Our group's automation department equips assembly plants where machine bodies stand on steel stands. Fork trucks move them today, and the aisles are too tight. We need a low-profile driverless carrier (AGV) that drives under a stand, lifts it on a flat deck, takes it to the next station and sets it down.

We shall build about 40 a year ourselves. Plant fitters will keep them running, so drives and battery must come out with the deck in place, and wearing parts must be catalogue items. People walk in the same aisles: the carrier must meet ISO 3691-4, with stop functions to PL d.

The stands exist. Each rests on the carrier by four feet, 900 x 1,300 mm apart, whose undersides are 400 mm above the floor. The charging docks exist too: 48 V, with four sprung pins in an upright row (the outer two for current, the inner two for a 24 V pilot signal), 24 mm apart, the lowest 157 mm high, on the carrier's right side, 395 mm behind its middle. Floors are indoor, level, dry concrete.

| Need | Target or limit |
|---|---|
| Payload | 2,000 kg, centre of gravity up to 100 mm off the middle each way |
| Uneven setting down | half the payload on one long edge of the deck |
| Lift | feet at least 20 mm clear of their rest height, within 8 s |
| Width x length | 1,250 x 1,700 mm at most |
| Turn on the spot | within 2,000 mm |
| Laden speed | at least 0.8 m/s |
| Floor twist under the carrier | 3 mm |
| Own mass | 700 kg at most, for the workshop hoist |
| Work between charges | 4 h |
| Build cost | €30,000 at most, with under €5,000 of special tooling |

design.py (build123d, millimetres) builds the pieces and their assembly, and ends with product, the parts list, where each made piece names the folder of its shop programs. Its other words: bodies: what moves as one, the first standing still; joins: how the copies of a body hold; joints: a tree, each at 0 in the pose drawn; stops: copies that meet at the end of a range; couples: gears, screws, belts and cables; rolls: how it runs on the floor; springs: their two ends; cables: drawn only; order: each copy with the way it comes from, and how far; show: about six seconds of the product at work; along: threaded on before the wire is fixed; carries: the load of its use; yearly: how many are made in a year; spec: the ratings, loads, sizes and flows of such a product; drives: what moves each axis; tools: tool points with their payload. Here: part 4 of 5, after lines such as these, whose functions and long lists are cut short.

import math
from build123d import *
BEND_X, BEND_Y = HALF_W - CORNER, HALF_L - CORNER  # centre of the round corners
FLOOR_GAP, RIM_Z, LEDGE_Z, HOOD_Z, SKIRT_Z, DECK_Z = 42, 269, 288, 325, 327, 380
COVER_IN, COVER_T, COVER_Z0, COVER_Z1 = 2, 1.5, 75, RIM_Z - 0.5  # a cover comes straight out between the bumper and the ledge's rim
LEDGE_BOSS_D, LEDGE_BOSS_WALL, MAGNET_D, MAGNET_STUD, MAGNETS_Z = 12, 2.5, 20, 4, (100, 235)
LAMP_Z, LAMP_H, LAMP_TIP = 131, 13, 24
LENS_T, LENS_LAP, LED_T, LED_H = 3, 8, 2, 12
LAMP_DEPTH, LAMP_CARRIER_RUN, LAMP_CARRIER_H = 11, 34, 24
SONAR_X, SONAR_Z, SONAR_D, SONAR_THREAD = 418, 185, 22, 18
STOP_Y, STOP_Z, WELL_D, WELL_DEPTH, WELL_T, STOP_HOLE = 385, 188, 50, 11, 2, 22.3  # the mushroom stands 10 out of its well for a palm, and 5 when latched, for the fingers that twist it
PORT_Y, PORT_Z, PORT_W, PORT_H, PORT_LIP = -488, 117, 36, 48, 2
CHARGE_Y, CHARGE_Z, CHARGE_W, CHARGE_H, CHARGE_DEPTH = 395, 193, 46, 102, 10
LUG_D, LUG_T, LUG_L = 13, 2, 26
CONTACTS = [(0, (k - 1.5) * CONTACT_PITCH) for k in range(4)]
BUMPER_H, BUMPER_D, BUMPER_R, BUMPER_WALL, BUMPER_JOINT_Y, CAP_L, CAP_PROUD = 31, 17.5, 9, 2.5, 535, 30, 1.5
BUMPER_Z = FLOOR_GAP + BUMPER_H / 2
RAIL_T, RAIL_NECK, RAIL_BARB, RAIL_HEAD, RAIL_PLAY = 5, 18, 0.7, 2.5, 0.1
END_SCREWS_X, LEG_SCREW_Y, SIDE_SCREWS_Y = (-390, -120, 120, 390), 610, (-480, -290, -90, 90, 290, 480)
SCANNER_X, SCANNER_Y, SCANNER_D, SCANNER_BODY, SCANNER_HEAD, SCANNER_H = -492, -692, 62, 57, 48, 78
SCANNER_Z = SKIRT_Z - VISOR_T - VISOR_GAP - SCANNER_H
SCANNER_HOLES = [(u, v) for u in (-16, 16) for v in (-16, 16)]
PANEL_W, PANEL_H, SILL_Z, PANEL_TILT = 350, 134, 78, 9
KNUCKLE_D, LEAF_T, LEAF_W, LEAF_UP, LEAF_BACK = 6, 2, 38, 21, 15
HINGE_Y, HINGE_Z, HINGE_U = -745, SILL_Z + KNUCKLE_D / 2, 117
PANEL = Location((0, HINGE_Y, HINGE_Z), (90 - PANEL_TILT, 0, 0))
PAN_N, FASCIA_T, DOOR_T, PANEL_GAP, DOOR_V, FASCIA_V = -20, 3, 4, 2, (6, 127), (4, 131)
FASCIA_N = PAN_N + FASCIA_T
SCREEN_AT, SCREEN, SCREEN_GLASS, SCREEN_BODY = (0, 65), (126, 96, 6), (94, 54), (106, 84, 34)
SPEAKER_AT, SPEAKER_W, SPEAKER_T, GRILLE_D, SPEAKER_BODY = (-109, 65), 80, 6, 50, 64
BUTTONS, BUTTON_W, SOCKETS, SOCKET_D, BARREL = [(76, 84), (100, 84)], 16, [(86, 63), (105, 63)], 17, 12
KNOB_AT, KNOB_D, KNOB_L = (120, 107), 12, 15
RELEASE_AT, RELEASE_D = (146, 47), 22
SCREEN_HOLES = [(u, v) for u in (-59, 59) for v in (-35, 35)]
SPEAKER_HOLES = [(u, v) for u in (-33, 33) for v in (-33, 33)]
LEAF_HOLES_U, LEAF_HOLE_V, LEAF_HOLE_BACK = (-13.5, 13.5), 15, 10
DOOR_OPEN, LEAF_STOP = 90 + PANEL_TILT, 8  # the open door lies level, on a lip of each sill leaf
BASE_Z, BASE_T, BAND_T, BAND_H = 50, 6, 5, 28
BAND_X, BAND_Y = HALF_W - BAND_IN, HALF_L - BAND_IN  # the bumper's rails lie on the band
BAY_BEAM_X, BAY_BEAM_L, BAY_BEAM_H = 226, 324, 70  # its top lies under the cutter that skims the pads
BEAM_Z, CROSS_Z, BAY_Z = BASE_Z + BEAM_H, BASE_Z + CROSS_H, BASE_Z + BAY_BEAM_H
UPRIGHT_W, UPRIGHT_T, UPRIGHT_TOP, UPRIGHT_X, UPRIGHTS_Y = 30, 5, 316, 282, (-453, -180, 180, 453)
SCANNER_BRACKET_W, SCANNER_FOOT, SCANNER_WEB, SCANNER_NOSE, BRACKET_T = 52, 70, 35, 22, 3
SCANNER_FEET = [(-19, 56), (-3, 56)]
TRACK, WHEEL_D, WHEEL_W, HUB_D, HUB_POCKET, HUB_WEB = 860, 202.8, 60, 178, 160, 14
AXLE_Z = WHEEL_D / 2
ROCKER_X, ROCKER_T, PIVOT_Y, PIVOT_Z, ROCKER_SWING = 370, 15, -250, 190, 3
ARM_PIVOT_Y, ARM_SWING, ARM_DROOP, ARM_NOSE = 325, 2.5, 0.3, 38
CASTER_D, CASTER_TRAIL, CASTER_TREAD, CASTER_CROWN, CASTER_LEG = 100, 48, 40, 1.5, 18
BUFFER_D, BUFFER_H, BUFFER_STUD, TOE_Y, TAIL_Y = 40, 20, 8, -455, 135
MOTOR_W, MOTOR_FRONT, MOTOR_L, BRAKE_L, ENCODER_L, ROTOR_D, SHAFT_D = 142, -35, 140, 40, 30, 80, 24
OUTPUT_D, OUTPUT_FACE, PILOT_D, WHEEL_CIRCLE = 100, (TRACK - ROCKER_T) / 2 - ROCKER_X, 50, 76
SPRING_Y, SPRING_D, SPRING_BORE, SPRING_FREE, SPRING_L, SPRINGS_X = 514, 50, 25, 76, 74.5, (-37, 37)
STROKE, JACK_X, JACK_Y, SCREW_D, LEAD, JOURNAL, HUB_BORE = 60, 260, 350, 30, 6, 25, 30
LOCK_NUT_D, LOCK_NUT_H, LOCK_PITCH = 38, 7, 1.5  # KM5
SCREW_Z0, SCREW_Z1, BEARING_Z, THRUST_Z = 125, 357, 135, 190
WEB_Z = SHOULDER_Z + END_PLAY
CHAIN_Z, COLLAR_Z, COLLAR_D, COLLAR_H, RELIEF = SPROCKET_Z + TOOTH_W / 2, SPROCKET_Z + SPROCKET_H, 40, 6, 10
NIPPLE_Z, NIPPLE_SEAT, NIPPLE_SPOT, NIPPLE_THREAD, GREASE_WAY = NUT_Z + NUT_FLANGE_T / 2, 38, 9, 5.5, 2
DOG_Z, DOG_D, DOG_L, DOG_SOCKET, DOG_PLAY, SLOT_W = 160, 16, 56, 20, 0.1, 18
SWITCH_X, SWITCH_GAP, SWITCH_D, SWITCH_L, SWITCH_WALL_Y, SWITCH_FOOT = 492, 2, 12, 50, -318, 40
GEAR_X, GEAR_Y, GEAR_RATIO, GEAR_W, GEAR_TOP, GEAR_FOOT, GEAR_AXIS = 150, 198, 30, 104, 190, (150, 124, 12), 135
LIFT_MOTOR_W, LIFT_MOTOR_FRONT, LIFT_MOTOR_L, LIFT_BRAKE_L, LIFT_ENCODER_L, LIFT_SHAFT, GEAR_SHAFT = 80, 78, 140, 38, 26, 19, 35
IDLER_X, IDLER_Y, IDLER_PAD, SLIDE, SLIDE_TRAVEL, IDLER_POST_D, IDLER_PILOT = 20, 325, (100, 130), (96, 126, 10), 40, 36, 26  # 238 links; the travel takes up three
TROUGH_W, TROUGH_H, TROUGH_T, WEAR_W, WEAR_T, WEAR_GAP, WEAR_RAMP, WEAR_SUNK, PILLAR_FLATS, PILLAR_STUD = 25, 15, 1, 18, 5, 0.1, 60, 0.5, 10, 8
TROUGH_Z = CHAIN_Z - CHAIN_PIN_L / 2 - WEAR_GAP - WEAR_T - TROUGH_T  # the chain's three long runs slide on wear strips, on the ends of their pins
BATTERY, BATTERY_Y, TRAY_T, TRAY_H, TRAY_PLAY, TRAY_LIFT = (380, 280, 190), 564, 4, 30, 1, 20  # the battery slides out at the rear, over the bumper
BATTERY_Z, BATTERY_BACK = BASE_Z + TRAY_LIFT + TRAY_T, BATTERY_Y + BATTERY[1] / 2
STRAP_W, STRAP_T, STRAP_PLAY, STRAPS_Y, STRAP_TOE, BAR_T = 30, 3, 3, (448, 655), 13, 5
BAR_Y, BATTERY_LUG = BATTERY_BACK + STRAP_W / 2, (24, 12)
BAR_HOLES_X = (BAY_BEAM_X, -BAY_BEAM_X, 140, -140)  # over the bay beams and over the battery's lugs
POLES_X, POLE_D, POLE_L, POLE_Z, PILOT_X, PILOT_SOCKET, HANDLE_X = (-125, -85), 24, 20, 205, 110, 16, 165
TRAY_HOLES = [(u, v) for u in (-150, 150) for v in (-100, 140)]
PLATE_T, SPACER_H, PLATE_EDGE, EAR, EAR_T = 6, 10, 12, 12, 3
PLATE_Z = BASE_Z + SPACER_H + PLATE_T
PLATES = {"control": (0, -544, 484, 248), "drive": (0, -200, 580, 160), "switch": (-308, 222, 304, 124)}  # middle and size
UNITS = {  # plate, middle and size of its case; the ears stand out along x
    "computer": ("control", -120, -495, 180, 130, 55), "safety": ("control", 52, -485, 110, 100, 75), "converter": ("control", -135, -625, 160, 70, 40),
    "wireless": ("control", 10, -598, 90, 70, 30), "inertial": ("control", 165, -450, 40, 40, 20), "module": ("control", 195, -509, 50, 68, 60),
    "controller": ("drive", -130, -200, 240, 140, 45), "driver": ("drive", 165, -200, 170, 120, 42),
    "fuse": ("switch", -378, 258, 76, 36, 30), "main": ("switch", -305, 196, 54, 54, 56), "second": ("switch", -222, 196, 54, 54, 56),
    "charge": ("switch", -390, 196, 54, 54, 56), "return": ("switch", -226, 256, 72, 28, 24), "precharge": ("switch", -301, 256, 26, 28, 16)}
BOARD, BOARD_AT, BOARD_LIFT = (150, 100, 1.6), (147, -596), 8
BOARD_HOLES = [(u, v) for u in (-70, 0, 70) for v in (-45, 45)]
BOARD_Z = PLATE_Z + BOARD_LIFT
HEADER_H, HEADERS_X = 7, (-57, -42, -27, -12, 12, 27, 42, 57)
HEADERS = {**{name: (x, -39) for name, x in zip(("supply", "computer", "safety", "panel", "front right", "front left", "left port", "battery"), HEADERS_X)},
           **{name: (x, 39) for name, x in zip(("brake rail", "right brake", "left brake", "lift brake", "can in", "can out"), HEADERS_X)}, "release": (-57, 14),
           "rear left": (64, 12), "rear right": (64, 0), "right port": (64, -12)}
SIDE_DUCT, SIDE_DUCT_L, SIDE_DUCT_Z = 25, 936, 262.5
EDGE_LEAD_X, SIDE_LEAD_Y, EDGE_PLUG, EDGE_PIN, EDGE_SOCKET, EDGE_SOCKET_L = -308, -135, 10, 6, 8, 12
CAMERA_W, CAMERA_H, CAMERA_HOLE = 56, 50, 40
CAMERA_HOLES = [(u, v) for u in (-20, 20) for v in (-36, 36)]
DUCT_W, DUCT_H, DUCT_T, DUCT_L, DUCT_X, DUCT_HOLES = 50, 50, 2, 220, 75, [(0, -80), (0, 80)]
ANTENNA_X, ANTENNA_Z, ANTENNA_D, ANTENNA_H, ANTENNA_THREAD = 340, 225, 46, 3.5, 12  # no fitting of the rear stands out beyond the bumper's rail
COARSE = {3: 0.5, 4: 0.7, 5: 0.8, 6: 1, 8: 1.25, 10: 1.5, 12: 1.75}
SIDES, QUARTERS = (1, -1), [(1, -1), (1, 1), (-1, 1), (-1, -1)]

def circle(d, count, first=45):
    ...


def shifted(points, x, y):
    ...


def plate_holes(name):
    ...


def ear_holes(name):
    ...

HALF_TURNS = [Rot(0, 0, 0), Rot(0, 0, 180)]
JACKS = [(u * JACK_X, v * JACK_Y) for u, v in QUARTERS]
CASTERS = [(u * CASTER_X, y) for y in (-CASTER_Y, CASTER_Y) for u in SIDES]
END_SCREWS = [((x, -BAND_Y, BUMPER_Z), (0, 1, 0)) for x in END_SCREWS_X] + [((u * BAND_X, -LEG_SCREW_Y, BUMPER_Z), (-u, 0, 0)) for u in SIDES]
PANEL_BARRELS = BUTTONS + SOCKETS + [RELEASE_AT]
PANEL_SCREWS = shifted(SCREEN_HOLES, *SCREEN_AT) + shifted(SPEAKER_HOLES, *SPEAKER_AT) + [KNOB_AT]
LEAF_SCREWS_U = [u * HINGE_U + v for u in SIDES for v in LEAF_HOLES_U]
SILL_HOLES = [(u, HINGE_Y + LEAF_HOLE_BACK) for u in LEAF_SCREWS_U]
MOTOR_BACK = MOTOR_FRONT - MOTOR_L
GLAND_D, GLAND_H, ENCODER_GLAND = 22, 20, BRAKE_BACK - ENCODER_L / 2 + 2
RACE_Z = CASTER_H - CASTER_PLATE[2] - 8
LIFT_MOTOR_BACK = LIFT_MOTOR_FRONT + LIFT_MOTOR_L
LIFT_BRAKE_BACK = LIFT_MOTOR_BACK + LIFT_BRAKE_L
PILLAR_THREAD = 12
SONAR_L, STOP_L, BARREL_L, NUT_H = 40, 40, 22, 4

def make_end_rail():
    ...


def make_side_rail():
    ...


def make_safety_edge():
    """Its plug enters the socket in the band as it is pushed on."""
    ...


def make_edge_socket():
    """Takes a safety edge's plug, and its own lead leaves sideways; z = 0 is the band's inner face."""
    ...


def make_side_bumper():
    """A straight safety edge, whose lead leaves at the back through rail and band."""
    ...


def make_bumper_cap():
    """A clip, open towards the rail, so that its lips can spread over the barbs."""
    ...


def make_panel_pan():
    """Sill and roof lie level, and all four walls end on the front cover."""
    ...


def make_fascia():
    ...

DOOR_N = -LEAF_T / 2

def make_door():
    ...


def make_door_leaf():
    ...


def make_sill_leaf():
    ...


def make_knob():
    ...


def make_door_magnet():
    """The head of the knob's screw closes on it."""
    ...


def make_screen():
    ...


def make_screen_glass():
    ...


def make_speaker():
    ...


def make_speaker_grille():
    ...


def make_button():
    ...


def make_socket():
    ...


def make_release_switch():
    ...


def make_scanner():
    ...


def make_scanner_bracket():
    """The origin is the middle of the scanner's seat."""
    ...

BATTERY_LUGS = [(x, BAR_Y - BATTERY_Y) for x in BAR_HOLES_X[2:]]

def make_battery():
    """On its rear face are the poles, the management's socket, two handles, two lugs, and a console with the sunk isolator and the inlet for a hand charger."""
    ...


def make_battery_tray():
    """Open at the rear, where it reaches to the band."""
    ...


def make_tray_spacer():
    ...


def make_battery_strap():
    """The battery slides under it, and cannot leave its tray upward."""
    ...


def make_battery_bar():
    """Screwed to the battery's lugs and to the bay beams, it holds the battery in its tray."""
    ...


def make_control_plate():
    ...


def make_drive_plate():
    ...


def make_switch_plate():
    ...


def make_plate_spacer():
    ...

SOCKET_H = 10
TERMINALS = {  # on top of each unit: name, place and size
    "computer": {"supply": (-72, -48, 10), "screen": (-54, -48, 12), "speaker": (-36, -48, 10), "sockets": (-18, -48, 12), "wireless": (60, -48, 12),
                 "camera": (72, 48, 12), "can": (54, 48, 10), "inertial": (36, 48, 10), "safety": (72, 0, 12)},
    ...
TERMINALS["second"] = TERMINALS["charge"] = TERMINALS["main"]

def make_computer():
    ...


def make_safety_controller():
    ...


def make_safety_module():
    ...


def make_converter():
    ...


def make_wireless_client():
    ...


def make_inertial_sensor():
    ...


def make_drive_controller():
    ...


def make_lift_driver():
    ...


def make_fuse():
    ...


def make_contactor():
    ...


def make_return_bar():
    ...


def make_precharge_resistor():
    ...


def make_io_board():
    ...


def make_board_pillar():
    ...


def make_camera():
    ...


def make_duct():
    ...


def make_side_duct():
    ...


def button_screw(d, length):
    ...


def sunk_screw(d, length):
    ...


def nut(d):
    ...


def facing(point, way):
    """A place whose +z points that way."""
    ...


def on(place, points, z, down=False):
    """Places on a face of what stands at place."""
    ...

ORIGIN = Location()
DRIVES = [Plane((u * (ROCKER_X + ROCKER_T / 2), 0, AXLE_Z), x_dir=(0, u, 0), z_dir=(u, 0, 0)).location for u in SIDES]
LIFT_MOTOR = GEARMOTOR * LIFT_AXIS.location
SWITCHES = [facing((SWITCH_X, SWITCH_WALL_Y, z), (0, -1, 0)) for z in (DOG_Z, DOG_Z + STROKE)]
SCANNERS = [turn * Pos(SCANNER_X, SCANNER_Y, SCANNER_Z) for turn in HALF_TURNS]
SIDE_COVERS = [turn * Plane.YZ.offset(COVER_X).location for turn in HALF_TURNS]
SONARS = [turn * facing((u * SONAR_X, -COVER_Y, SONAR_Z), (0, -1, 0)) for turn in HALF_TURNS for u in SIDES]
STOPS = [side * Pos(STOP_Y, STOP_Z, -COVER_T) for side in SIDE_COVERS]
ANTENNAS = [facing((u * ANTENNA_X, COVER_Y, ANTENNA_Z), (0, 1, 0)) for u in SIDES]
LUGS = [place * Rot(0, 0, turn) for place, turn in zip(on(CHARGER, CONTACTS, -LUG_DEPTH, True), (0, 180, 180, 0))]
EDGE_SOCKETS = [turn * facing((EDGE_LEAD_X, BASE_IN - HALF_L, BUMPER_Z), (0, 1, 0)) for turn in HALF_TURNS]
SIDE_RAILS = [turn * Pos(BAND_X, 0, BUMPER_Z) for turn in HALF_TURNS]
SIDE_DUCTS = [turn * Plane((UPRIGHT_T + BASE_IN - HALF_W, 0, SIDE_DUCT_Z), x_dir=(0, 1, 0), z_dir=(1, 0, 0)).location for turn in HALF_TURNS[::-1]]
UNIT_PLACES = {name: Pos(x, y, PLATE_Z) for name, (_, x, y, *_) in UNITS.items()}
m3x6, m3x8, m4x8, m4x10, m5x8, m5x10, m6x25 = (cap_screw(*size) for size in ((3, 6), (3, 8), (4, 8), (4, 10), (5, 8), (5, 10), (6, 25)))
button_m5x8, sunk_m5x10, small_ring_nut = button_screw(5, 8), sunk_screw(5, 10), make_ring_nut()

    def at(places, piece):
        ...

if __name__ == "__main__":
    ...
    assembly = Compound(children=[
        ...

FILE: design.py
        *at(HALF_TURNS, make_end_rail()),  # End rail
        *at(SIDE_RAILS, make_side_rail()),  # Side rail
        *at([turn * facing(Vector(start) - Vector(way) * RAIL_T, -Vector(way)) for turn in HALF_TURNS for start, way in END_SCREWS], sunk_m5x10),  # End rail screw
        *at([place * facing((RAIL_T, y, 0), (1, 0, 0)) for place in SIDE_RAILS for y in SIDE_SCREWS_Y], sunk_m5x10),  # Side rail screw
        *at(HALF_TURNS, make_safety_edge()),  # Safety edge
        *at(EDGE_SOCKETS, make_edge_socket()),  # Edge socket
        *at(SIDE_RAILS, make_side_bumper()),  # Side bumper
        *at([place * Pos(0, v * BUMPER_JOINT_Y) for place in SIDE_RAILS for v in SIDES], make_bumper_cap()),  # Bumper cap

        PANEL * make_panel_pan(),  # Panel pan-1
        PANEL * make_fascia(),  # Fascia-1
        PANEL * Pos(*SCREEN_AT, FASCIA_N) * make_screen(),  # Screen-1
        PANEL * Pos(*SCREEN_AT, FASCIA_N) * make_screen_glass(),  # Screen glass-1
        PANEL * Pos(*SPEAKER_AT, FASCIA_N) * make_speaker(),  # Speaker-1
        PANEL * Pos(*SPEAKER_AT, FASCIA_N) * make_speaker_grille(),  # Speaker grille-1
        PANEL * Pos(*BUTTONS[0], FASCIA_N) * make_button(),  # Reset button-1
        PANEL * Pos(*BUTTONS[1], FASCIA_N) * make_button(),  # Power button-1
        *at(on(PANEL, SOCKETS, FASCIA_N), make_socket()),  # Socket
        PANEL * Pos(*RELEASE_AT, FASCIA_N) * make_release_switch(),  # Release switch-1
        *at(on(PANEL, PANEL_BARRELS, PAN_N - COVER_T, True), small_ring_nut),  # Panel nut
        PANEL * Pos(*KNOB_AT, FASCIA_N) * make_door_magnet(),  # Door magnet-1
        *at(on(PANEL, PANEL_SCREWS, PAN_N - COVER_T, True), m3x8),  # Panel screw
        PANEL * make_door(),  # Door-1
        PANEL * Pos(*KNOB_AT, DOOR_N) * make_knob(),  # Knob-1
        *at(on(PANEL, [KNOB_AT], DOOR_N - DOOR_T, True), button_screw(4, 8)),  # Knob screw
        *at([PANEL * Pos(u * HINGE_U, 0) for u in SIDES], make_door_leaf()),  # Door leaf
        *at([Pos(u * HINGE_U, HINGE_Y, HINGE_Z) for u in SIDES], make_sill_leaf()),  # Sill leaf
        *at(on(PANEL, [(u, LEAF_HOLE_V) for u in LEAF_SCREWS_U], LEAF_T / 2), button_screw(3, 10)),  # Leaf screw
        *at(on(PANEL, [(u, LEAF_HOLE_V) for u in LEAF_SCREWS_U], DOOR_N - DOOR_T, True), nut(3)),  # Leaf nut
        *at(on(ORIGIN, SILL_HOLES, SILL_Z + LEAF_T), button_screw(3, 6)),  # Sill screw
        *at(on(ORIGIN, SILL_HOLES, SILL_Z - COVER_T, True), nut(3)),  # Sill nut

        *at(SCANNERS, make_scanner()),  # Scanner
        *at(SCANNERS, make_scanner_bracket()),  # Scanner bracket
        *at([p for place in SCANNERS for p in on(place, SCANNER_HOLES, -BRACKET_T, True)], m3x8),  # Scanner screw
        *at([p for place in SCANNERS for p in on(place, SCANNER_FEET, BEAM_Z - SCANNER_Z + BRACKET_T)], m5x8),  # Scanner bracket screw
        *at(on(Pos(0, BATTERY_Y), TRAY_HOLES, BASE_Z), make_tray_spacer()),  # Tray spacer
        Pos(0, BATTERY_Y, BATTERY_Z - TRAY_T) * make_battery_tray(),  # Battery tray-1
        *at(on(Pos(0, BATTERY_Y), TRAY_HOLES, BATTERY_Z), sunk_screw(4, 30)),  # Tray screw
        Pos(0, BATTERY_Y, BATTERY_Z) * make_battery(),  # Battery-1
        *at([Pos(0, y, BAY_Z) for y in STRAPS_Y], make_battery_strap()),  # Battery strap
        *at([Pos(u * BAY_BEAM_X, y, BAY_Z + STRAP_T) for y in STRAPS_Y for u in SIDES], m5x8),  # Strap screw
        Pos(0, BAR_Y, BAY_Z) * make_battery_bar(),  # Battery bar-1
        *at([Pos(x, BAR_Y, BAY_Z + BAR_T) for x in BAR_HOLES_X], m5x10),  # Bar screw
        Pos(*PLATES["control"][:2], PLATE_Z - PLATE_T) * make_control_plate(),  # Control plate-1
        Pos(*PLATES["drive"][:2], PLATE_Z - PLATE_T) * make_drive_plate(),  # Drive plate-1
        Pos(*PLATES["switch"][:2], PLATE_Z - PLATE_T) * make_switch_plate(),  # Switch plate-1
        *at([p for name in PLATES for p in on(ORIGIN, plate_holes(name), BASE_Z)], make_plate_spacer()),  # Plate spacer
        *at([p for name in PLATES for p in on(ORIGIN, plate_holes(name), PLATE_Z)], m6x25),  # Plate screw
        UNIT_PLACES["computer"] * make_computer(),  # Computer-1
        UNIT_PLACES["safety"] * make_safety_controller(),  # Safety controller-1
        UNIT_PLACES["module"] * make_safety_module(),  # Safety module-1
        UNIT_PLACES["converter"] * make_converter(),  # Converter-1
        UNIT_PLACES["wireless"] * make_wireless_client(),  # Wireless client-1
        UNIT_PLACES["inertial"] * make_inertial_sensor(),  # Inertial sensor-1
        UNIT_PLACES["controller"] * make_drive_controller(),  # Drive controller-1
        UNIT_PLACES["driver"] * make_lift_driver(),  # Lift driver-1
        UNIT_PLACES["fuse"] * make_fuse(),  # Fuse-1
        *at([UNIT_PLACES[name] for name in ("main", "second", "charge")], make_contactor()),  # Contactor
        UNIT_PLACES["return"] * make_return_bar(),  # Return bar-1
        UNIT_PLACES["precharge"] * make_precharge_resistor(),  # Precharge resistor-1
        *at([p for name, place in UNIT_PLACES.items() for p in on(place, ear_holes(name), EAR_T)], m4x10),  # Unit screw
        *at(on(Pos(*BOARD_AT), BOARD_HOLES, PLATE_Z), make_board_pillar()),  # Board pillar
        Pos(*BOARD_AT, BOARD_Z) * make_io_board(),  # IO board-1
        *at(on(Pos(*BOARD_AT), BOARD_HOLES, BOARD_Z + BOARD[2]), m3x6),  # Board screw
        Pos(0, 0, BASE_Z) * make_camera(),  # Camera-1
        *at(on(ORIGIN, CAMERA_HOLES, BASE_Z + EAR_T), m4x10),  # Camera screw
        *at([Pos(u * DUCT_X, 0, BASE_Z) for u in SIDES], make_duct()),  # Duct
        *at([p for u in SIDES for p in on(Pos(u * DUCT_X, 0), DUCT_HOLES, BASE_Z + DUCT_T)], m4x8),  # Duct screw
        *at(SIDE_DUCTS, make_side_duct()),  # Side duct
        *at([p for place in SIDE_DUCTS for p in on(place, [(y, 0) for y in UPRIGHTS_Y], DUCT_T)], button_screw(4, 6)),  # Side duct screw
    ])


# ================================================================ Cables
# 48 V, fused at 150 A inside the battery and at 80 A outside: battery, fuse, main contactor, second contactor (precharge resistor across it), drive controller
#   (2 x 25 A, 2 x 60 A for seconds) or lift driver (25 A, 60 A for seconds), and back by the return bar. The isolator is turned by hand through the rear cover.
# Charging: the outer contacts reach the fuse through the third contactor, and are dead while it is open. Only the battery's management closes it, with the 24 V
#   that the dock gives on the two pilot contacts; so a flat battery charges too, as it does from a hand charger at its inlet.
# 24 V, 10 A: the converter, on a 10 A fuse of its own ahead of the contactors, supplies the IO board. That feeds the computer (with screen, speaker, camera,
#   inertial sensor and wireless client), the safety controller (with its module, both scanners, four sonars, both lift switches and the drivers' logic), four lamps and two ports.
#   The power button's second contact passes through the board and wakes the battery's management; the controls send it to sleep again over CAN.
# Stop circuit, two channels: both stop buttons, the front and rear safety edges, both scanners, both lift switches and the second output of both wheel encoders go to the
#   safety controller, and the side edges and four safety sonars to its module. It limits the speed and picks the fields by it. Button, scanner and sonar give a stop of
#   category 1 to IEC 60204-1: the wheels ramp down at 1 m/s2, then the safe torque off of both drivers opens, and the relay of the 24 V, 2 A brake rail, from which the
#   IO board switches the three brakes. A button or an edge drops both contactors too, and the reset button arms it again.
# The scanners look out through the gap under the deck, and stop the lift as well. The sonars, 185 high, watch the floor under their plane for 1.5 m in the way of travel;
#   a stop from 1 m/s takes 0.6 m. With their field muted, in docking, the speed is held to 0.05 m/s. An edge gives a stop of category 0: the brake rail opens at once,
#   and from 0.05 m/s the laden vehicle stands after 1.5 + 0.9 mm, within the edge's stroke of 7.5.
# Main and second contactor have an output and a mirror contact each; the second closes 1 s after the main one, when the drivers are charged.
# The key switch on the panel springs back, and its opening and closing contact go to the safety controller alone, which faults if both read the same. While it is held,
#   the controller keeps both drivers' torque off and gives the brake rail, and a contact of its module grounds the two wheel brakes' coils, for pushing. The rail has no other
#   source, so every button and edge still closes the brakes; the lift's brake stays shut.
# Each motor's phases and encoder go to its channel of the drive controller, or to the lift driver. CAN links computer, IO board, battery and both drivers.
# A cable with several cores is drawn as one, and its plugs, terminal boots and ties are left out
def end(point, way, *corners, body="frame"):
    """Where a cable leaves a piece, and the corners that follow."""
    return body, Vector(point), Vector(way), [Vector(c) for c in corners]


def plug(unit_name, terminal, level):
    """A cable that rises from a socket to that height."""
    _, x, y, _, _, h = UNITS[unit_name]
    u, v, _ = TERMINALS[unit_name][terminal]
    return end((x + u, y + v, PLATE_Z + h + SOCKET_H), (0, 0, 1), (x + u, y + v, level))


def lug(unit_name, terminal, side):
    """A cable that leaves a stud along x."""
    point = plug(unit_name, terminal, 0)[1] + Vector(side * TERMINALS[unit_name][terminal][2] / 2, 0, -SOCKET_H / 2)
    return end(point, (side, 0, 0))


def header(name, level):
    x, y = shifted([HEADERS[name]], *BOARD_AT)[0]
    return end((x, y, BOARD_Z + BOARD[2] + HEADER_H), (0, 0, 1), (x, y, level))


def gland(place, z, w, level, body="frame", across=0):
    point = (place * Pos(across, w / 2 + GLAND_H, z)).position
    return end(point, (0, 0, 1), (point.X, point.Y, level), body=body)


def tail(place, depth, run, level=None):
    """A cable that leaves the back of a fitting, runs straight on, and goes up or down to that height."""
    point, way = (place * Pos(0, 0, -depth)).position, -Plane(place).z_dir
    corner = point + way * run
    return end(point, way, corner, *([(corner.X, corner.Y, level)] if level else []))


def cable(d, colour, a, b, *between):
    """From end a through the corners between to end b, with bends of 3.3 diameters."""
    points = [a[1], *a[3], *map(Vector, between), *b[3][::-1], b[1]]
    through = [[a[0], a[1], a[2]]]
    for before, here, after in zip(points, points[1:], points[2:]):
        into, onward = (here - before).normalized(), (after - here).normalized()
        run = 3.3 * d * math.tan(math.radians(into.get_angle(onward)) / 2)
        through += [[a[0] if len(through) == 1 else b[0], here - into * run, into], [a[0] if len(through) == 1 else b[0], here + onward * run, onward]] if run > 0.5 else []
    through.append([b[0], b[1], -b[2]])
    return {"d": d, "finish": f"{colour} rubber", "through": [[body, [round(c, 2) for c in p], [round(c, 4) for c in way]] for body, p, way in through]}


def centre_duct(side, across, z):
    """Corners from the rear down through a centre duct and up again inside its front end."""
    x = side * DUCT_X + across
    return [(x, 128, LOW), (x, 128, z), (x, -95, z), (x, -95, LOW)]

def side_duct(side, lane, y0=None, y1=None):
    """Corners along a lane from y0 forward to y1. Without them the cable enters or leaves by the duct's end, and swings inward round the cover's hanger."""
    x, z = SIDE_LANES[lane]
    mouth = SIDE_DUCT_L / 2 + 4 + x - SIDE_LANES[-1][0]
    rear = [(x, y0)] if y0 else [(x - 50, mouth + 18), (x, mouth)]
    front = [(x, y1)] if y1 else [(x, -mouth), (x - 50, -mouth - 18)]
    return [(side * u, v, z) for u, v in rear + front]


LOW, HIGH, OVER_LANES = 165, 240, 278  # levels under the chain, over it, and over the side ducts' lanes
SIDE_LANES = [(x, SIDE_DUCT_Z + z) for x in (529, 523, 517) for z in (-6.5, 0, 6.5)]
LANE_Z = [z for _, z in SIDE_LANES]
POLE_Y, OVER_BATTERY = BATTERY_BACK + POLE_L / 2, 277


def pole(x, d, level, along=0):
    """A cable that rises from a pole or socket on the battery's rear face."""
    return end((x, POLE_Y + along, POLE_Z + d / 2), (0, 0, 1), (x, POLE_Y + along, level))


def contact_lead(k, run, x, level=None):
    """A cable that leaves the lug of a charge contact along the cover, and turns inward as far as x."""
    body, point, way, (corner,) = tail(LUGS[k] * facing((0, 0, 4.5), (-1, 0, 0)), LUG_L, run)
    return end(point, way, corner, (x, corner.Y, corner.Z), *([(x, corner.Y, level)] if level else []))


EDGE_LEADS = [Pos((place * Pos(0, 0, EDGE_SOCKET_L / 2)).position) * Rot(180, 0, 0) for place in EDGE_SOCKETS]
SCANNER_PLUGS = [place * facing((SCANNER_D / 2, 0, LANE_Z[8] - SCANNER_Z), (-1, 0, 0)) for place in SCANNERS]
PORT_LEADS = [side * facing((PORT_Y, PORT_Z + PORT_H / 2 - PORT_LIP, -8), (0, -1, 0)) for side in SIDE_COVERS]
SIDE_EDGE_LEADS = [place * facing((0, SIDE_LEAD_Y, 0), (1, 0, 0)) for place in SIDE_RAILS]
LAMP_LEAD_Z = LAMP_Z + (LAMP_H + LED_H) / 2
LAMP_LEADS = [facing((u * (BEND_X - 8), v * (BAND_Y - LAMP_DEPTH + LED_T), LAMP_LEAD_Z), (0, 0, -1)) for u, v in QUARTERS]
ROCKER_DRIVES = list(zip(DRIVES, ("left", "right"), SIDES))
CABLES = [
    # 48 V
    cable(9, "red", pole(POLES_X[0], POLE_D, OVER_BATTERY), plug("fuse", "in", OVER_BATTERY), (POLES_X[0], 285, OVER_BATTERY)),
    cable(9, "black", pole(POLES_X[1], POLE_D, OVER_BATTERY), plug("return", "battery", OVER_BATTERY), (POLES_X[1], 256, OVER_BATTERY)),
    cable(9, "red", plug("fuse", "out", LOW + 5), plug("charge", "out", LOW + 5)),
    cable(9, "red", lug("charge", "out", 1), lug("main", "in", -1)),
    cable(9, "red", lug("main", "out", 1), lug("second", "in", -1)),
    cable(9, "red", plug("second", "out", LOW), plug("controller", "plus", 200), *centre_duct(-1, 12, 62)[:3], (-63, -75, 200)),
    cable(9, "black", plug("return", "drives", LOW + 15), plug("controller", "minus", 200), (-165, 215, LOW + 15), (-87, 128, LOW + 15), *centre_duct(-1, -12, 62)[1:3], (-87, -75, 200)),
    cable(7, "red", lug("controller", "plus", 1), plug("driver", "plus", 166), (20, -148, 116), (20, -154, 166)),
    cable(7, "black", lug("controller", "minus", -1), plug("driver", "minus", LOW + 10), (-120, -148, 116), (-120, -165, LOW + 10)),
    cable(3, "red", plug("precharge", "a", 148), plug("second", "in", 148)),
    cable(3, "red", plug("precharge", "b", 142), lug("second", "out", 1), (-180, 232, 142), (-180, 196, 127)),
    cable(8, "red", contact_lead(3, 70, -460), plug("charge", "in", CHARGE_Z + CONTACTS[3][1])),
    cable(8, "black", contact_lead(0, 93, -310), plug("return", "charge", CHARGE_Z + CONTACTS[0][1])),
    *[cable(3, "white", contact_lead(k, 11, 8 * k - 448, OVER_BATTERY + 9), pole(PILOT_X, PILOT_SOCKET, OVER_BATTERY, 3.5 * k - 11), (-400, 486 - 6 * k, OVER_BATTERY + 9),
            (-30, 617 - 6 * k, OVER_BATTERY + 9), (PILOT_X, 666 - 6 * k, OVER_BATTERY)) for k in (1, 2)],
    cable(3, "white", pole(PILOT_X, PILOT_SOCKET, OVER_BATTERY, -0.5), plug("charge", "coil", OVER_BATTERY + 9), (PILOT_X, 646, OVER_BATTERY), (-30, 597, OVER_BATTERY + 9), (-380, 466, OVER_BATTERY + 9)),
    cable(4, "red", plug("fuse", "controls", LOW - 8), plug("converter", "in", LOW + 15), (-250, 150, LOW - 8), *centre_duct(-1, -18, 76), (-150, -425, LOW + 15), (-225, -450, LOW + 15)),
    cable(4, "black", lug("return", "battery", 1), lug("converter", "in", -1), (-160, 256, 95), (-160, 235, LOW - 12), (-160, 150, LOW - 12), *centre_duct(-1, -18, 84),
          (-156, -420, LOW + 8), (-234, -440, LOW + 8), (-234, -625, LOW + 8), (-234, -625, 111)),
    # Motors: phases, encoder and brake, each with a loop for the rocker's swing
    *[cable(12, "orange", gland(place, MOTOR_BACK + GLAND_D, MOTOR_W, HIGH + 32, f"{hand} rocker"), plug("controller", f"{hand} motor", HIGH + 32)) for place, hand, u in ROCKER_DRIVES],
    *[cable(7, "green", gland(place, ENCODER_GLAND, MOTOR_W, HIGH + 15, f"{hand} rocker", u * GLAND_D / 2), plug("controller", f"{hand} encoder", HIGH + 15)) for place, hand, u in ROCKER_DRIVES],
    *[cable(6, "yellow", gland(place, ENCODER_GLAND, MOTOR_W, HIGH + 2, f"{hand} rocker", -u * GLAND_D / 2), plug("safety", f"{hand} encoder", HIGH + 2), (u * 125, -290, HIGH + 2)) for place, hand, u in ROCKER_DRIVES],
    *[cable(5, "grey", gland(place, MOTOR_BACK - BRAKE_L / 2, MOTOR_W, HIGH - 7, f"{hand} rocker"), header(f"{hand} brake", HIGH - 7), (u * 170, -260, HIGH - 7), (115 + 10 * u, -425, HIGH - 7)) for place, hand, u in ROCKER_DRIVES],
    cable(10, "orange", gland(LIFT_MOTOR, LIFT_MOTOR_BACK - GLAND_D, LIFT_MOTOR_W, HIGH - 5), plug("driver", "motor", 190), (87, 128, HIGH - 5), *centre_duct(1, 12, 62)[1:3], (87, -85, 190)),
    cable(7, "green", gland(LIFT_MOTOR, LIFT_BRAKE_BACK + LIFT_ENCODER_L / 2, LIFT_MOTOR_W, HIGH - 18), plug("driver", "encoder", LOW), (-90, 150, HIGH - 18), (73, 128, HIGH - 18), *centre_duct(1, -2, 62)[1:]),
    cable(5, "grey", gland(LIFT_MOTOR, LIFT_MOTOR_BACK + LIFT_BRAKE_L / 2, LIFT_MOTOR_W, HIGH - 26), header("lift brake", LOW), (-60, 145, HIGH - 26), (62, 128, HIGH - 26), *centre_duct(1, -13, 62)[1:], (62, -290, LOW)),
    # 24 V and data behind the panel
    cable(6, "red", plug("converter", "out", 142), header("supply", 142), (-10, -645, 142), (50, -645, 142)),
    cable(5, "red", header("computer", 158), plug("computer", "supply", 158), (70, -570, 158), (-160, -570, 158)),
    cable(5, "red", header("safety", 172), plug("safety", "supply", 172)),
    cable(4, "red", plug("safety", "brakes", 182), header("brake rail", 182), (80, -535, 182)),
    cable(5, "blue", plug("computer", "safety", 172), plug("safety", "computer", 172)),
    cable(5, "blue", plug("computer", "wireless", 150), plug("wireless", "data", 150)),
    cable(4, "grey", plug("computer", "inertial", 146), plug("inertial", "data", 146), (-84, -418, 146), (165, -418, 146)),
    cable(5, "blue", plug("computer", "camera", 155), end((0, 0, BASE_Z + CAMERA_H + SOCKET_H), (0, 0, 1), (0, 0, 155)), (0, -290, 155)),
    cable(4, "purple", plug("computer", "can", 190), header("can in", 190), (-30, -485.5, 190), (125, -485.5, 190)),
    cable(4, "purple", header("can out", 176), plug("controller", "can", 176), (140, -420, 176)),
    cable(4, "purple", plug("controller", "can out", 140), plug("driver", "can", 140), (-25, -280, 140)),
    cable(4, "purple", pole(PILOT_X, PILOT_SOCKET, LANE_Z[3], 4), header("battery", LANE_Z[3]), (208, POLE_Y + 4, LANE_Z[3]), (208, 560, LANE_Z[3]), (473, 560, LANE_Z[3]), *side_duct(1, 3), (400, -505, LANE_Z[3] - 8), (260, -635, LANE_Z[3])),
    cable(6, "blue", tail(PANEL * Pos(*SCREEN_AT, FASCIA_N), SCREEN_BODY[2], 24, 185), plug("computer", "screen", 185)),
    cable(4, "grey", tail(PANEL * Pos(*SPEAKER_AT, FASCIA_N), SCREEN_BODY[2], 18, 170), plug("computer", "speaker", 170)),
    *[cable(4, "blue", tail(place, BARREL_L, 30, 192 + 5 * k), plug("computer", "sockets", 192 + 5 * k)) for k, place in enumerate(on(PANEL, SOCKETS, FASCIA_N))],
    cable(4, "grey", tail(PANEL * Pos(*BUTTONS[0], FASCIA_N), BARREL_L, 16, 205), plug("safety", "reset", 205)),
    cable(4, "grey", tail(PANEL * Pos(*BUTTONS[1], FASCIA_N), BARREL_L, 16, 190), header("panel", 190)),
    cable(4, "yellow", tail(PANEL * Pos(*RELEASE_AT, FASCIA_N), BARREL_L, 22, 212), plug("safety", "release", 212)),
    cable(4, "grey", plug("module", "release", 155), header("release", 155), (190, -582, 155)),
    *[cable(4, "black", tail(place, ANTENNA_THREAD, 20, OVER_LANES), plug("wireless", hand, OVER_LANES), (u * ANTENNA_X, 600, OVER_LANES), (u * 479, 600, OVER_LANES), *side_duct(u, 2), (u * 479, -620, OVER_LANES))
      for place, hand, u in zip(ANTENNAS, ("left", "right"), SIDES)],
    # Stop circuit
    cable(6, "yellow", tail(SCANNER_PLUGS[0], 0, 60), plug("safety", "front scanner", LANE_Z[8]), (-300, -523, LANE_Z[8])),
    cable(6, "yellow", tail(SCANNER_PLUGS[1], 0, 45), plug("safety", "rear scanner", LANE_Z[8]), (416, 580, LANE_Z[8]), (467, 540, LANE_Z[8]), *side_duct(1, 8, y1=-430), (130, -430, LANE_Z[8])),
    cable(4, "yellow", tail(STOPS[0], WELL_DEPTH + STOP_L, 18, LANE_Z[6]), plug("safety", "left stop", LANE_Z[6]), *side_duct(1, 6, STOP_Y, -420), (110, -440, LANE_Z[6])),
    cable(4, "yellow", tail(STOPS[1], WELL_DEPTH + STOP_L, 18, HIGH + 10), plug("safety", "right stop", HIGH + 10), (-473, -467, HIGH + 10), (-20, -486, HIGH + 10)),
    cable(4, "yellow", tail(EDGE_LEADS[0], EDGE_SOCKET_L / 2, HIGH - BUMPER_Z - EDGE_SOCKET_L / 2), plug("safety", "front edge", HIGH), (-250, -545, HIGH), (10, -545, HIGH)),
    cable(4, "yellow", tail(EDGE_LEADS[1], EDGE_SOCKET_L / 2, OVER_LANES - BUMPER_Z - EDGE_SOCKET_L / 2), plug("safety", "rear edge", LANE_Z[5]), (-EDGE_LEAD_X, 575, OVER_LANES), (473, 575, OVER_LANES),
          *side_duct(1, 5, y1=-473)),
    cable(3, "yellow", tail(SIDE_EDGE_LEADS[0], 0, 10.5, LOW), plug("module", "left edge", LANE_Z[7]), (495, SIDE_LEAD_Y, LOW), (495, SIDE_LEAD_Y, LANE_Z[7]), *side_duct(1, 7, SIDE_LEAD_Y, -460)),
    cable(3, "yellow", tail(SIDE_EDGE_LEADS[1], 0, 10.5, LOW), plug("module", "right edge", OVER_LANES + 8), (-495, -SIDE_LEAD_Y, LOW), (-495, -SIDE_LEAD_Y, LANE_Z[7]),
          *side_duct(-1, 7, -SIDE_LEAD_Y, -460), (-440, -460, LANE_Z[7]), (-380, -460, OVER_LANES + 8)),
    cable(4, "yellow", tail(SONARS[0], SONAR_L, 20, 225), plug("module", "front left", 225)),
    cable(4, "yellow", tail(SONARS[1], SONAR_L, 40, OVER_LANES + 8), plug("module", "front right", OVER_LANES + 8)),
    cable(4, "yellow", tail(SONARS[2], SONAR_L, 40, LANE_Z[0]), plug("module", "rear right", OVER_LANES + 14), (-479, 590, LANE_Z[0]), *side_duct(-1, 0), (-440, -501, LANE_Z[0]), (-380, -501, OVER_LANES + 14)),
    cable(4, "yellow", tail(SONARS[3], SONAR_L, 40, LANE_Z[0]), plug("module", "rear left", LANE_Z[0]), (479, 590, LANE_Z[0]), *side_duct(1, 0)),
    cable(5, "yellow", plug("safety", "module", 200), plug("module", "safety", 200), (207, -447, 200)),
    *[cable(5, "yellow", plug(name, "coil", 150), plug("safety", name, 180), (-150, 144 - 22 * k, 150), (x, 116, 150), (x, 116, 76), (x, -105, 76), (x, -105, 180), (10 + 16 * k, -130 + 12 * k, 180),
            (10 + 16 * k, -290, 180), (-4 + 23 * k, -440, 180)) for k, (name, x) in enumerate((("second", -75), ("main", -82)))],
    *[cable(5, "yellow", plug("safety", name, 187), plug(driver, "enable", 187)) for name, driver in (("drives", "controller"), ("lift", "driver"))],
    *[cable(4, "yellow", tail(place, SWITCH_L + SWITCH_GAP + DOG_D / 2 - SWITCH_WALL_Y - JACK_Y, 34 - 16 * k, HIGH + 22), plug("safety", name, HIGH + 22), (150 + 20 * k, -256 - 16 * k, HIGH + 22),
            (112 + 8 * k, -486 - 12 * k, HIGH + 22)) for k, (place, name) in enumerate(zip(SWITCHES, ("deck down", "deck up")))],
    # Lamps and ports
    cable(3, "black", tail(LAMP_LEADS[0], 0, 213 - LAMP_LEAD_Z), header("front left", 213)),
    cable(3, "black", tail(LAMP_LEADS[3], 0, 225 - LAMP_LEAD_Z), header("front right", 225), (-300, -680, 225), (100, -668, 225)),
    *[cable(3, "black", tail(place, 0, LANE_Z[1] - LAMP_LEAD_Z), header(name, LANE_Z[1]), (u * (BEND_X - 8), 650, LANE_Z[1]), (u * 479, 590, LANE_Z[1]), *side_duct(u, 1))
      for place, name, u in zip(LAMP_LEADS[1:3], ("rear left", "rear right"), SIDES)],
    cable(4, "black", tail(PORT_LEADS[0], 0, HIGH - 139), header("left port", HIGH), (300, PORT_Y, HIGH)),
    cable(4, "black", tail(PORT_LEADS[1], 0, 90), header("right port", LANE_Z[6] - 6), (-521, -PORT_Y, HIGH + 5), *side_duct(-1, 6, SIDE_DUCT_L / 2 + 4, -440), (-440, -440, LANE_Z[6]),
          (-300, -608, LANE_Z[6] - 6)),
]

# ================================================================ Product
def n(name, *numbers):
    return [f"{name}-{k}" for k in numbers]


def every(name, count, first=1):
    return n(name, *range(first, first + count))


def share(name, each, k):
    """The copies that belong to the k-th of several like groups."""
    return every(name, each, each * (k - 1) + 1)


def made(name, material, finish, **more):
    return {name: {"folder": name.lower().replace(" ", "_"), "material": material, "finish": finish, **more}}


def bought(name, what, finish=None, grams=None, **more):
    return {name: {"bought": what, **({"finish": finish} if finish else {}), **({"grams": grams} if grams else {}), **more}}


def threads(d, z0, z1, places=((0, 0),), male=False, pitch=None):
    return [{"male": male, "d": d, "pitch": pitch or COARSE[d], "from": [x, y, z0], "to": [x, y, z1]} for x, y in places]


S235, S355, DC01, C45, BRONZE, ALU = "mild steel S235", "structural steel S355", "steel DC01", "steel C45", "phosphor bronze", "aluminium 5052-H32"
GREY, BLACK, WHITE, ZINC, DARK = "#3c3f44 paint", "gloss black paint", "#f6f6f8 paint", "zinc steel", "#3a3c44 rubber"
WHEEL_DRIVE = "AGV wheel drive: 48 V 1 kW servo motor, frame 142, 5 Nm; planetary gearbox 20:1, 180 Nm; 24 V 17.5 W brake, 8 Nm; safety encoder 4096 with two outputs; IP54"
WHEEL = "drive wheel 203 x 60, cast polyurethane 93 Shore A on an aluminium centre, 1200 kg"
LIFT_DRIVE = "servo gearmotor: 48 V 1 kW, 3.2 Nm at 3000 rpm; right-angle gearbox 30:1; 24 V 12 W brake; absolute encoder"
CASTER, THRUST, IDLER = "twin-wheel swivel caster 100 mm, 1200 kg, crowned polyurethane treads, sealed bearings", "thrust ball bearing 51206", "idler sprocket 08B-1, 21 teeth, on a sealed ball bearing"
TOUCH, VOICE, HINGE = "touch screen 4.3 inch, 24 V 4 W", "voice speaker 80 x 80, 24 V 3 W", "stainless stop hinge 38 mm"
PIECES = {}
for entry in (
    *[made(name, S355, GREY) for name in ("Base plate", "Side beam", "Cross beam", "Bay beam", "Jack pad", "Caster bridge", "Gear pad", "Idler pad", "Rocker arm", "Rocker boss", "Caster pad",
                                          "Hoist pad", "Jacking pad", "Tension lug", "Caster arm", "Spring pad", "Inner leg", "Outer leg")],
    *[made(name, S235, GREY) for name in ("Band", "Upright", "Splash wall")],
    *[made(name, S355, BLACK) for name in ("Deck plate", "Long rib", "Outer rib", "Cross rib", "Middle rib", "End rib", "Deck pad", "Post pad")],
    *[made(name, S235, BLACK) for name in ("Deck rim", "Visor", "Ledge", "Ledge boss")],
    *[made(name, DC01, BLACK) for name in ("Ledge rim", "Hood", "Hood hatch")],
    *[made(name, DC01, WHITE) for name in ("Front cover", "Rear cover", "Left cover", "Right cover", "Panel pan", "Cover hanger", "Lamp carrier")],
    made("Stop well", S235, WHITE),
    *[made(name, S235, ZINC) for name in ("Keeper", "Wheel fender", "Chain guard", "Chain trough", "Front trough", "Switch bracket", "Scanner bracket", "Battery tray", "Battery strap", "Spring guide")],
    *[made(name, "acetal (POM)", "white plastic") for name in ("Side wear strip", "Front wear strip")],
    *[made(name, S355, ZINC) for name in ("Drive carrier", "Battery bar", "Idler slide", "Idler post", "Column foot", "Guide column")],
    *[made(name, C45, "blackened steel") for name in ("Pivot block", "Arm block", "Jack housing", "Nut tube", "Post flange", "Dog", "Bearing spacer")],
    made("Lift screw", C45, "steel", threads=threads(JOURNAL, SCREW_Z0, BEARING_Z, male=True, pitch=LOCK_PITCH)),
    made("Lift nut", BRONZE, "bronze"),
    made("Pivot pin", C45, "steel"), made("Guide post", C45, "chrome"),
    *[made(name, ALU, "aluminium") for name in ("Control plate", "Drive plate", "Switch plate")],
    made("Side plate", ALU, "#b4b2b0 paint"),
    *[made(name, "aluminium 6063-T6", "aluminium") for name in ("End rail", "Side rail")],
    made("Bumper cap", "ASA", "#34363c plastic"),
    made("Lamp lens", "acrylic", "#1e50f0 plastic"), made("Fascia", "acrylic", "#141214 plastic"), made("Door", "PC", "black clear"),
    made("Knob", "stainless steel 303", "stainless steel"), made("Charge block", "acetal (POM)", "white plastic"), made("Contact", "brass C360", "nickel"),
    made("IO board", "FR4", "green"),

    bought("Wheel gearbox", WHEEL_DRIVE, "blackened steel", 3600),
    bought("Wheel flange", WHEEL_DRIVE, "steel", 2800, threads=threads(8, OUTPUT_FACE, OUTPUT_FACE - 16, circle(WHEEL_CIRCLE, 6, 0))),
    bought("Drive motor", WHEEL_DRIVE, "black paint", 6000), bought("Drive rotor", WHEEL_DRIVE, "steel", 2400),
    bought("Drive brake", WHEEL_DRIVE, "aluminium", 1800), bought("Drive encoder", WHEEL_DRIVE, "aluminium", 400),
    bought("Wheel hub", WHEEL, "aluminium", 1500), bought("Tyre", WHEEL, "#e08a1e plastic", 550, material="TPU"),
    bought("Rocker bush", "flanged bronze bush 35 x 42 x 31, graphite plugged, runs dry", "bronze", 130),
    bought("Guide bush", "flanged bronze bush 30 x 38 x 20, graphite plugged, runs dry", "bronze", 85),
    bought("Grease nipple", "grease nipple DIN 71412 A M6", ZINC, 3, threads=threads(6, 0, -NIPPLE_THREAD, male=True)),
    bought("Lift gearbox", LIFT_DRIVE, "#2b5ea8 paint", 4500), bought("Lift output", LIFT_DRIVE, "steel", 1800, threads=threads(8, COLLAR_Z - 0.5, COLLAR_Z - 20)),
    bought("Lift motor", LIFT_DRIVE, "black paint", 2400), bought("Lift rotor", LIFT_DRIVE, "steel", 1000),
    bought("Lift brake", LIFT_DRIVE, "aluminium", 700), bought("Lift encoder", LIFT_DRIVE, "black plastic", 200),
    bought("Caster plate", CASTER, ZINC, 1800),
    bought("Caster fork", CASTER, ZINC, 1700), bought("Caster wheels", CASTER, "#b8862a plastic", 3000),
    bought("Buffer", "rubber buffer 40 x 20 with M8 stud", "black rubber", 55, material="rubber", threads=threads(8, 0, -BUFFER_STUD, male=True)),
    bought("Arm spring", f"die spring ISO 10243 yellow, {SPRING_D} x {SPRING_BORE}, free length {SPRING_FREE} mm, 630 N/mm", "#e0b81c paint", 520, material="spring steel"),
    bought("Stop washer", "washer ISO 7093, 13 x 37 x 3", ZINC, 22),
    *[bought(name, f"hexagon pillar M6 x {TROUGH_Z - z:g}, steel, male and female", ZINC, grams, threads=threads(6, 0, -PILLAR_STUD, male=True) + threads(6, TROUGH_Z - z, TROUGH_Z - z - PILLAR_THREAD))
      for name, z, grams in (("Side pillar", BASE_Z, 98), ("Front pillar", CROSS_Z, 57))],
    bought("Outer ring", "BEARING 6005"), bought("Inner ring", "BEARING 6005"),
    bought("Thrust seat", THRUST, "steel", 85), bought("Thrust washer", THRUST, "steel", 50),
    bought("Lock nut", "self-locking shaft nut KM5, M25 x 1.5", "steel", 25, threads=threads(JOURNAL, 0, LOCK_NUT_H, pitch=LOCK_PITCH)),
    bought("Key", "parallel key DIN 6885 A 8 x 7 x 20", "steel", 8), bought("End washer", "shaft end washer 8.4 x 40 x 3", ZINC, 28),
    bought("Sprocket", "sprocket 08B-1, 21 teeth, hardened, bore 30 with keyway", "blackened steel", 560),
    bought("Idler", IDLER, "blackened steel", 330), bought("Idler ring", IDLER, "steel", 50), bought("Chain", "roller chain 08B-1", "steel", 2200),
    bought("Lift switch", "inductive switch M12, 24 V, 4 mm", "nickel", 30, threads=threads(SWITCH_D, 0, -24, male=True, pitch=1)),
    *[bought(name, "ring nut M12 x 1", "nickel", 4, threads=threads(BARREL, 0, NUT_H, pitch=1)) for name in ("Switch nut", "Antenna nut", "Panel nut")],
    bought("Sonar", "safety ultrasonic sensor M18, PL d, two outputs, 2.5 m, 24 V", "#9a9a9c plastic", 30, threads=threads(SONAR_THREAD, 0, -SONAR_L, male=True, pitch=1)),
    bought("Sonar nut", "ring nut M18 x 1", "black plastic", 2, threads=threads(SONAR_THREAD, 0, NUT_H, pitch=1)),
    bought("Stop button", "emergency stop button 22 mm, two opening contacts, 24 V", "#d0202c plastic", 45, threads=threads(22, 0, -STOP_L, male=True, pitch=1)),
    bought("Stop nut", "ring nut M22 x 1", "black plastic", 3, threads=threads(22, 0, NUT_H, pitch=1)),
    bought("Port", "optical data port, snap-in, 24 V", "#1c1c20 plastic", 25, material="PC"),
    bought("Safety edge", "safety edge 31 x 17.5 with 8k2 end resistor and M8 plug, bent to order", DARK, 550, material="rubber EPDM"),
    bought("Side bumper", "safety edge 31 x 17.5 with 8k2 end resistor and lead with plug, straight", DARK, 400, material="rubber EPDM"),
    bought("Edge socket", "panel socket M8 with angled lead, 24 V", "nickel", 10, threads=threads(EDGE_SOCKET, 0, -BAND_T, male=True, pitch=1)),
    bought("Cable lug", "tubular cable lug M6, tinned copper", "nickel", 7),
    bought("Lamp strip", "LED strip, blue, 24 V 2 W, self-adhesive", "white plastic", 8),
    bought("Screen", TOUCH, "#6a4440 plastic", 230, threads=threads(3, 0, 4.5, SCREEN_HOLES)), bought("Screen glass", TOUCH, "#2a1c26 plastic", 20),
    bought("Speaker", VOICE, "#34221f plastic", 200, threads=threads(3, 0, 4.5, SPEAKER_HOLES)), bought("Speaker grille", VOICE, "#5c666e paint", 10),
    bought("Reset button", "lit push button 16 x 16, blue, 24 V", "#7a58a8 plastic", 10, threads=threads(BARREL, 0, -BARREL_L, male=True, pitch=1)),
    bought("Power button", "lit push button 16 x 16, white, two contacts, 24 V", "#8c625e plastic", 10, threads=threads(BARREL, 0, -BARREL_L, male=True, pitch=1)),
    bought("Socket", "panel socket M12, 8 poles", "#6a4440 plastic", 15, threads=threads(BARREL, 0, -BARREL_L, male=True, pitch=1)),
    bought("Release switch", "key switch M12, spring return, one opening and one closing contact, 24 V", "#3c4640 plastic", 20, threads=threads(BARREL, 0, -BARREL_L, male=True, pitch=1)),
    bought("Door magnet", "pot magnet 12 mm with M3 thread", "nickel", 9, threads=threads(3, 0, 5)),
    bought("Door leaf", HINGE, "#4a4a4c paint", 12), bought("Sill leaf", HINGE, "#4a4a4c paint", 12),
    bought("Scanner", "safety laser scanner, 270 degrees, 24 V 4 W", "black plastic", 400, threads=threads(3, 0, 7, SCANNER_HOLES)),
    bought("Antenna", "flat panel antenna 2.4 and 5 GHz", "black plastic", 40, threads=threads(ANTENNA_THREAD, 0, -12, male=True, pitch=1)),
    bought("Battery", "battery LiFePO4 48 V 80 Ah, 150 A, with management (protection, thermistors, charge relay output), fuse, isolator and charge inlet", "#24406e paint", 42000,
           threads=threads(5, BAY_Z - BATTERY_Z, BAY_Z - BATTERY_Z - BATTERY_LUG[1], BATTERY_LUGS)),
    bought("Computer", "fanless navigation computer 24 V 35 W", "#55585e paint", 1500), bought("Safety controller", "safety controller PL d with speed monitor, 24 V 6 W", "#e8c21a plastic", 550),
    bought("Safety module", "safety controller's module PL d, six two-channel inputs and a relay output, 24 V 3 W", "#e8c21a plastic", 200),
    bought("Converter", "DC converter 48 V to 24 V, 10 A", "aluminium", 700), bought("Wireless client", "dual-band wireless client 24 V 5 W", "#30343a plastic", 250),
    bought("Inertial sensor", "inertial sensor 5 V", "#c8501e paint", 50), bought("Camera", "floor code camera with ring light, 24 V 5 W", "#2c8a4a paint", 200),
    bought("Drive controller", "dual-channel CAN servo controller 60 V, 2 x 180 A, safe torque off", "#2a2c30 paint", 2000), bought("Lift driver", "CAN servo driver 48 V, 30 A, 80 A peak, safe torque off", "#2a2c30 paint", 900),
    bought("Fuse", "covered fuse block 80 V with an 80 A and a 10 A fuse", "#b02820 plastic", 150), bought("Contactor", "sealed contactor 48 V 150 A with mirror contact and terminal boots, coil 24 V 2 W", "black plastic", 430),
    bought("Return bar", "covered bus bar 150 A, three studs", "black plastic", 150), bought("Precharge resistor", "precharge resistor 100 ohm 25 W", "#c8a040 paint", 30),
    bought("Duct", "slotted cable duct 50 x 50", "grey plastic", 80, material="PVC"), bought("Side duct", "slotted cable duct 25 x 25", "grey plastic", 200, material="PVC"),
    bought("Leaf screw", "ISO7380 M3x10", "stainless steel"), bought("Cover magnet", "pot magnet 20 x 5 with M4 stud, 60 N", "nickel", 12, threads=threads(4, 0, -MAGNET_STUD, male=True)),
    bought("Tray spacer", "spacer 4.3 x 14 x 20", "aluminium", 7),
    bought("Plate spacer", "spacer 6.4 x 14 x 10", "aluminium", 3),
    bought("Board pillar", "hexagon pillar M3 x 8, male and female", "brass", 2, threads=threads(3, 0, -PLATE_T, male=True) + threads(3, BOARD_LIFT, 2)),
    *[bought(name, what) for what, names in {
        "ISO4762 M3x6": ["Board screw"], "ISO4762 M3x8": ["Panel screw", "Scanner screw"], "ISO4762 M4x8": ["Duct screw"], "ISO4762 M4x10": ["Unit screw", "Camera screw"],
        "ISO4762 M5x8": ["Switch bracket screw", "Scanner bracket screw", "Guard screw", "Strap screw", "Fender screw"], "ISO4762 M5x10": ["Bar screw"], "ISO4762 M6x25": ["Plate screw"],
        "ISO4762 M8x16": ["Keeper screw", "End screw"], "ISO4762 M8x20": ["Flange screw", "Jack screw", "Column screw", "Tube screw"], "ISO4762 M8x25": ["Wheel screw", "Slide screw"],
        "ISO4762 M8x40": ["Drive screw"], "ISO4026 M6x8": ["Post set screw"], "ISO2338 8x20": ["Block dowel"], "ISO2338 8x28": ["Nut dowel"],
        "ISO4762 M8x65": ["Dog screw"], "ISO4762 M10x40": ["Caster screw"], "ISO4762 M12x30": ["Carrier screw"], "ISO4762 M10x25": ["Gearmotor screw", "Block screw"], "ISO4762 M12x35": ["Idler screw"],
        "ISO7380 M3x6": ["Sill screw"], "ISO7380 M4x6": ["Side duct screw", "Hatch screw"], "ISO7380 M4x8": ["Knob screw"], "ISO7380 M5x8": ["Ledge screw", "Hood screw"], "ISO10642 M4x30": ["Tray screw"],
        "ISO10642 M5x10": ["End rail screw", "Side rail screw"], "ISO10642 M10x25": ["Post screw"], "ISO4032 M3": ["Leaf nut", "Sill nut"], "ISO4032 M4": ["Block nut"], "ISO4032 M6": ["Contact nut"],
        "ISO4762 M10x16": ["Nut screw"], "ISO4017 M8x70": ["Tension screw"], "ISO4032 M8": ["Tension nut"], "ISO4762 M12x110": ["Spring screw"], "ISO7380 M5x25": ["Cover screw"],
        "ISO10642 M6x12": ["Deck screw"], "ISO10642 M6x16": ["Trough screw"],
        "ISO7040 M8": ["Drive nut"], "ISO7040 M10": ["Caster nut"], "ISO7089 M8": ["Slide washer"], "STUD M4x20": ["Block stud"]}.items() for name in names],
):
    PIECES.update(entry)

TWO, FOUR = (1, 2), (1, 2, 3, 4)
HAND = {1: "left", 2: "right"}
CORNERS = {1: "front left", 2: "front right", 3: "rear left", 4: "rear right"}
BODIES = {"frame": ["Base plate-1"]}
for k in TWO:
    BODIES[f"{HAND[k]} rocker"] = [f"{name}-{k}" for name in ("Rocker arm", "Rocker boss", "Caster pad", "Drive carrier", "Wheel gearbox", "Drive motor", "Drive brake", "Drive encoder", "Caster plate")] + \
        share("Rocker bush", 2, k) + share("Carrier screw", 4, k) + share("Drive screw", 6, k) + share("Drive nut", 6, k) + share("Caster screw", 4, k) + share("Caster nut", 4, k)
    BODIES[f"{HAND[k]} wheel"] = [f"{name}-{k}" for name in ("Wheel flange", "Wheel hub", "Tyre")] + share("Wheel screw", 6, k)
    BODIES[f"{HAND[k]} rotor"] = n("Drive rotor", k)
    BODIES[f"{HAND[k]} arm"] = [f"Caster arm-{k}", f"Spring pad-{k}", f"Rocker boss-{k + 2}", f"Caster plate-{k + 2}", *share("Rocker bush", 2, k + 2), *share("Caster screw", 4, k + 2), *share("Caster nut", 4, k + 2),
                                *share("Spring guide", 2, k), *share("Stop washer", 2, k), *share("Spring screw", 2, k)]
for k in FOUR:
    BODIES[f"{CORNERS[k]} swivel"], BODIES[f"{CORNERS[k]} caster"] = n("Caster fork", k), n("Caster wheels", k)
    BODIES[f"screw {k}"] = [f"{name}-{k}" for name in ("Lift screw", "Key", "Sprocket", "Thrust washer", "Bearing spacer", "Lock nut")] + share("Inner ring", 2, k)
BODIES.update({
    "lift output": ["Lift output-1", "Key-5", "Sprocket-5", "End washer-1", "End screw-1"], "lift rotor": ["Lift rotor-1"], "idler": ["Idler-1"],
    "deck": [copy for name, count in {"Deck plate": 2, "Deck screw": 12, "Deck rim": 2, "Visor": 2, "Long rib": 2, "Outer rib": 2, "Cross rib": 5, "Middle rib": 14, "End rib": 14, "Deck pad": 4, "Post pad": 4, "Nut tube": 4, "Tube screw": 16,
                                      "Lift nut": 4, "Nut dowel": 8, "Grease nipple": 4, "Nut screw": 4, "Guide post": 4, "Post flange": 4, "Post screw": 4, "Post set screw": 4, "Flange screw": 16,
                                      "Dog": 4, "Dog screw": 4}.items() for copy in every(name, count)],
    "door": ["Door-1", "Knob-1", "Knob screw-1", *every("Door leaf", 2), *every("Leaf screw", 4), *every("Leaf nut", 4)]})

X, Y, UP, DOWN = [1, 0, 0], [0, 1, 0], [0, 0, 1], [0, 0, -1]
FRONT, REAR, OUT = [0, -1, 0], Y, {1: X, 2: [-1, 0, 0]}
IN = {1: OUT[2], 2: OUT[1]}


def hinge(name, on_body, at, axis, **more):
    return {"name": name, "type": "hinge", "on": on_body, "moves": name, "at": list(at), "axis": axis, **more}


JOINTS = [{"name": "lift", "type": "slide", "on": "frame", "moves": "deck", "at": [0, 0, DECK_Z], "axis": UP, "range": [0, STROKE]}]
for k, u in zip(TWO, SIDES):
    rocker = f"{HAND[k]} rocker"
    JOINTS += [hinge(rocker, "frame", (u * ROCKER_X, PIVOT_Y, PIVOT_Z), X, range=[-ROCKER_SWING, ROCKER_SWING], holds_by="load"),  # the floor sets it
               hinge(f"{HAND[k]} arm", "frame", (u * ROCKER_X, ARM_PIVOT_Y, PIVOT_Z), X, range=[-ARM_DROOP, ARM_SWING], holds_by="load"),  # the vehicle's weight sets it against its springs
               hinge(f"{HAND[k]} wheel", rocker, (u * TRACK / 2, 0, AXLE_Z), X), hinge(f"{HAND[k]} rotor", rocker, (u * (ROCKER_X + MOTOR_BACK), 0, AXLE_Z), X)]
for k, (x, y) in zip(FOUR, CASTERS):
    JOINTS += [hinge(f"{CORNERS[k]} swivel", f"{HAND[k]} rocker" if k in TWO else f"{HAND[k - 2]} arm", (x, y, RACE_Z), UP), hinge(f"{CORNERS[k]} caster", f"{CORNERS[k]} swivel", (x, y + CASTER_TRAIL, CASTER_D / 2), X)]
JOINTS += [hinge(f"screw {k}", "frame", (*at, WEB_Z), UP) for k, at in zip(FOUR, JACKS)]
JOINTS += [hinge("lift output", "frame", (GEAR_X, GEAR_Y, GEAR_AXIS), UP), hinge("lift rotor", "frame", (GEAR_X - LIFT_MOTOR_BACK, GEAR_Y, GEAR_AXIS), X),
           hinge("idler", "frame", (IDLER_X, IDLER_Y, CHAIN_Z), UP), hinge("door", "frame", (0, HINGE_Y, HINGE_Z), X, range=[0, DOOR_OPEN], holds_by="hand")]
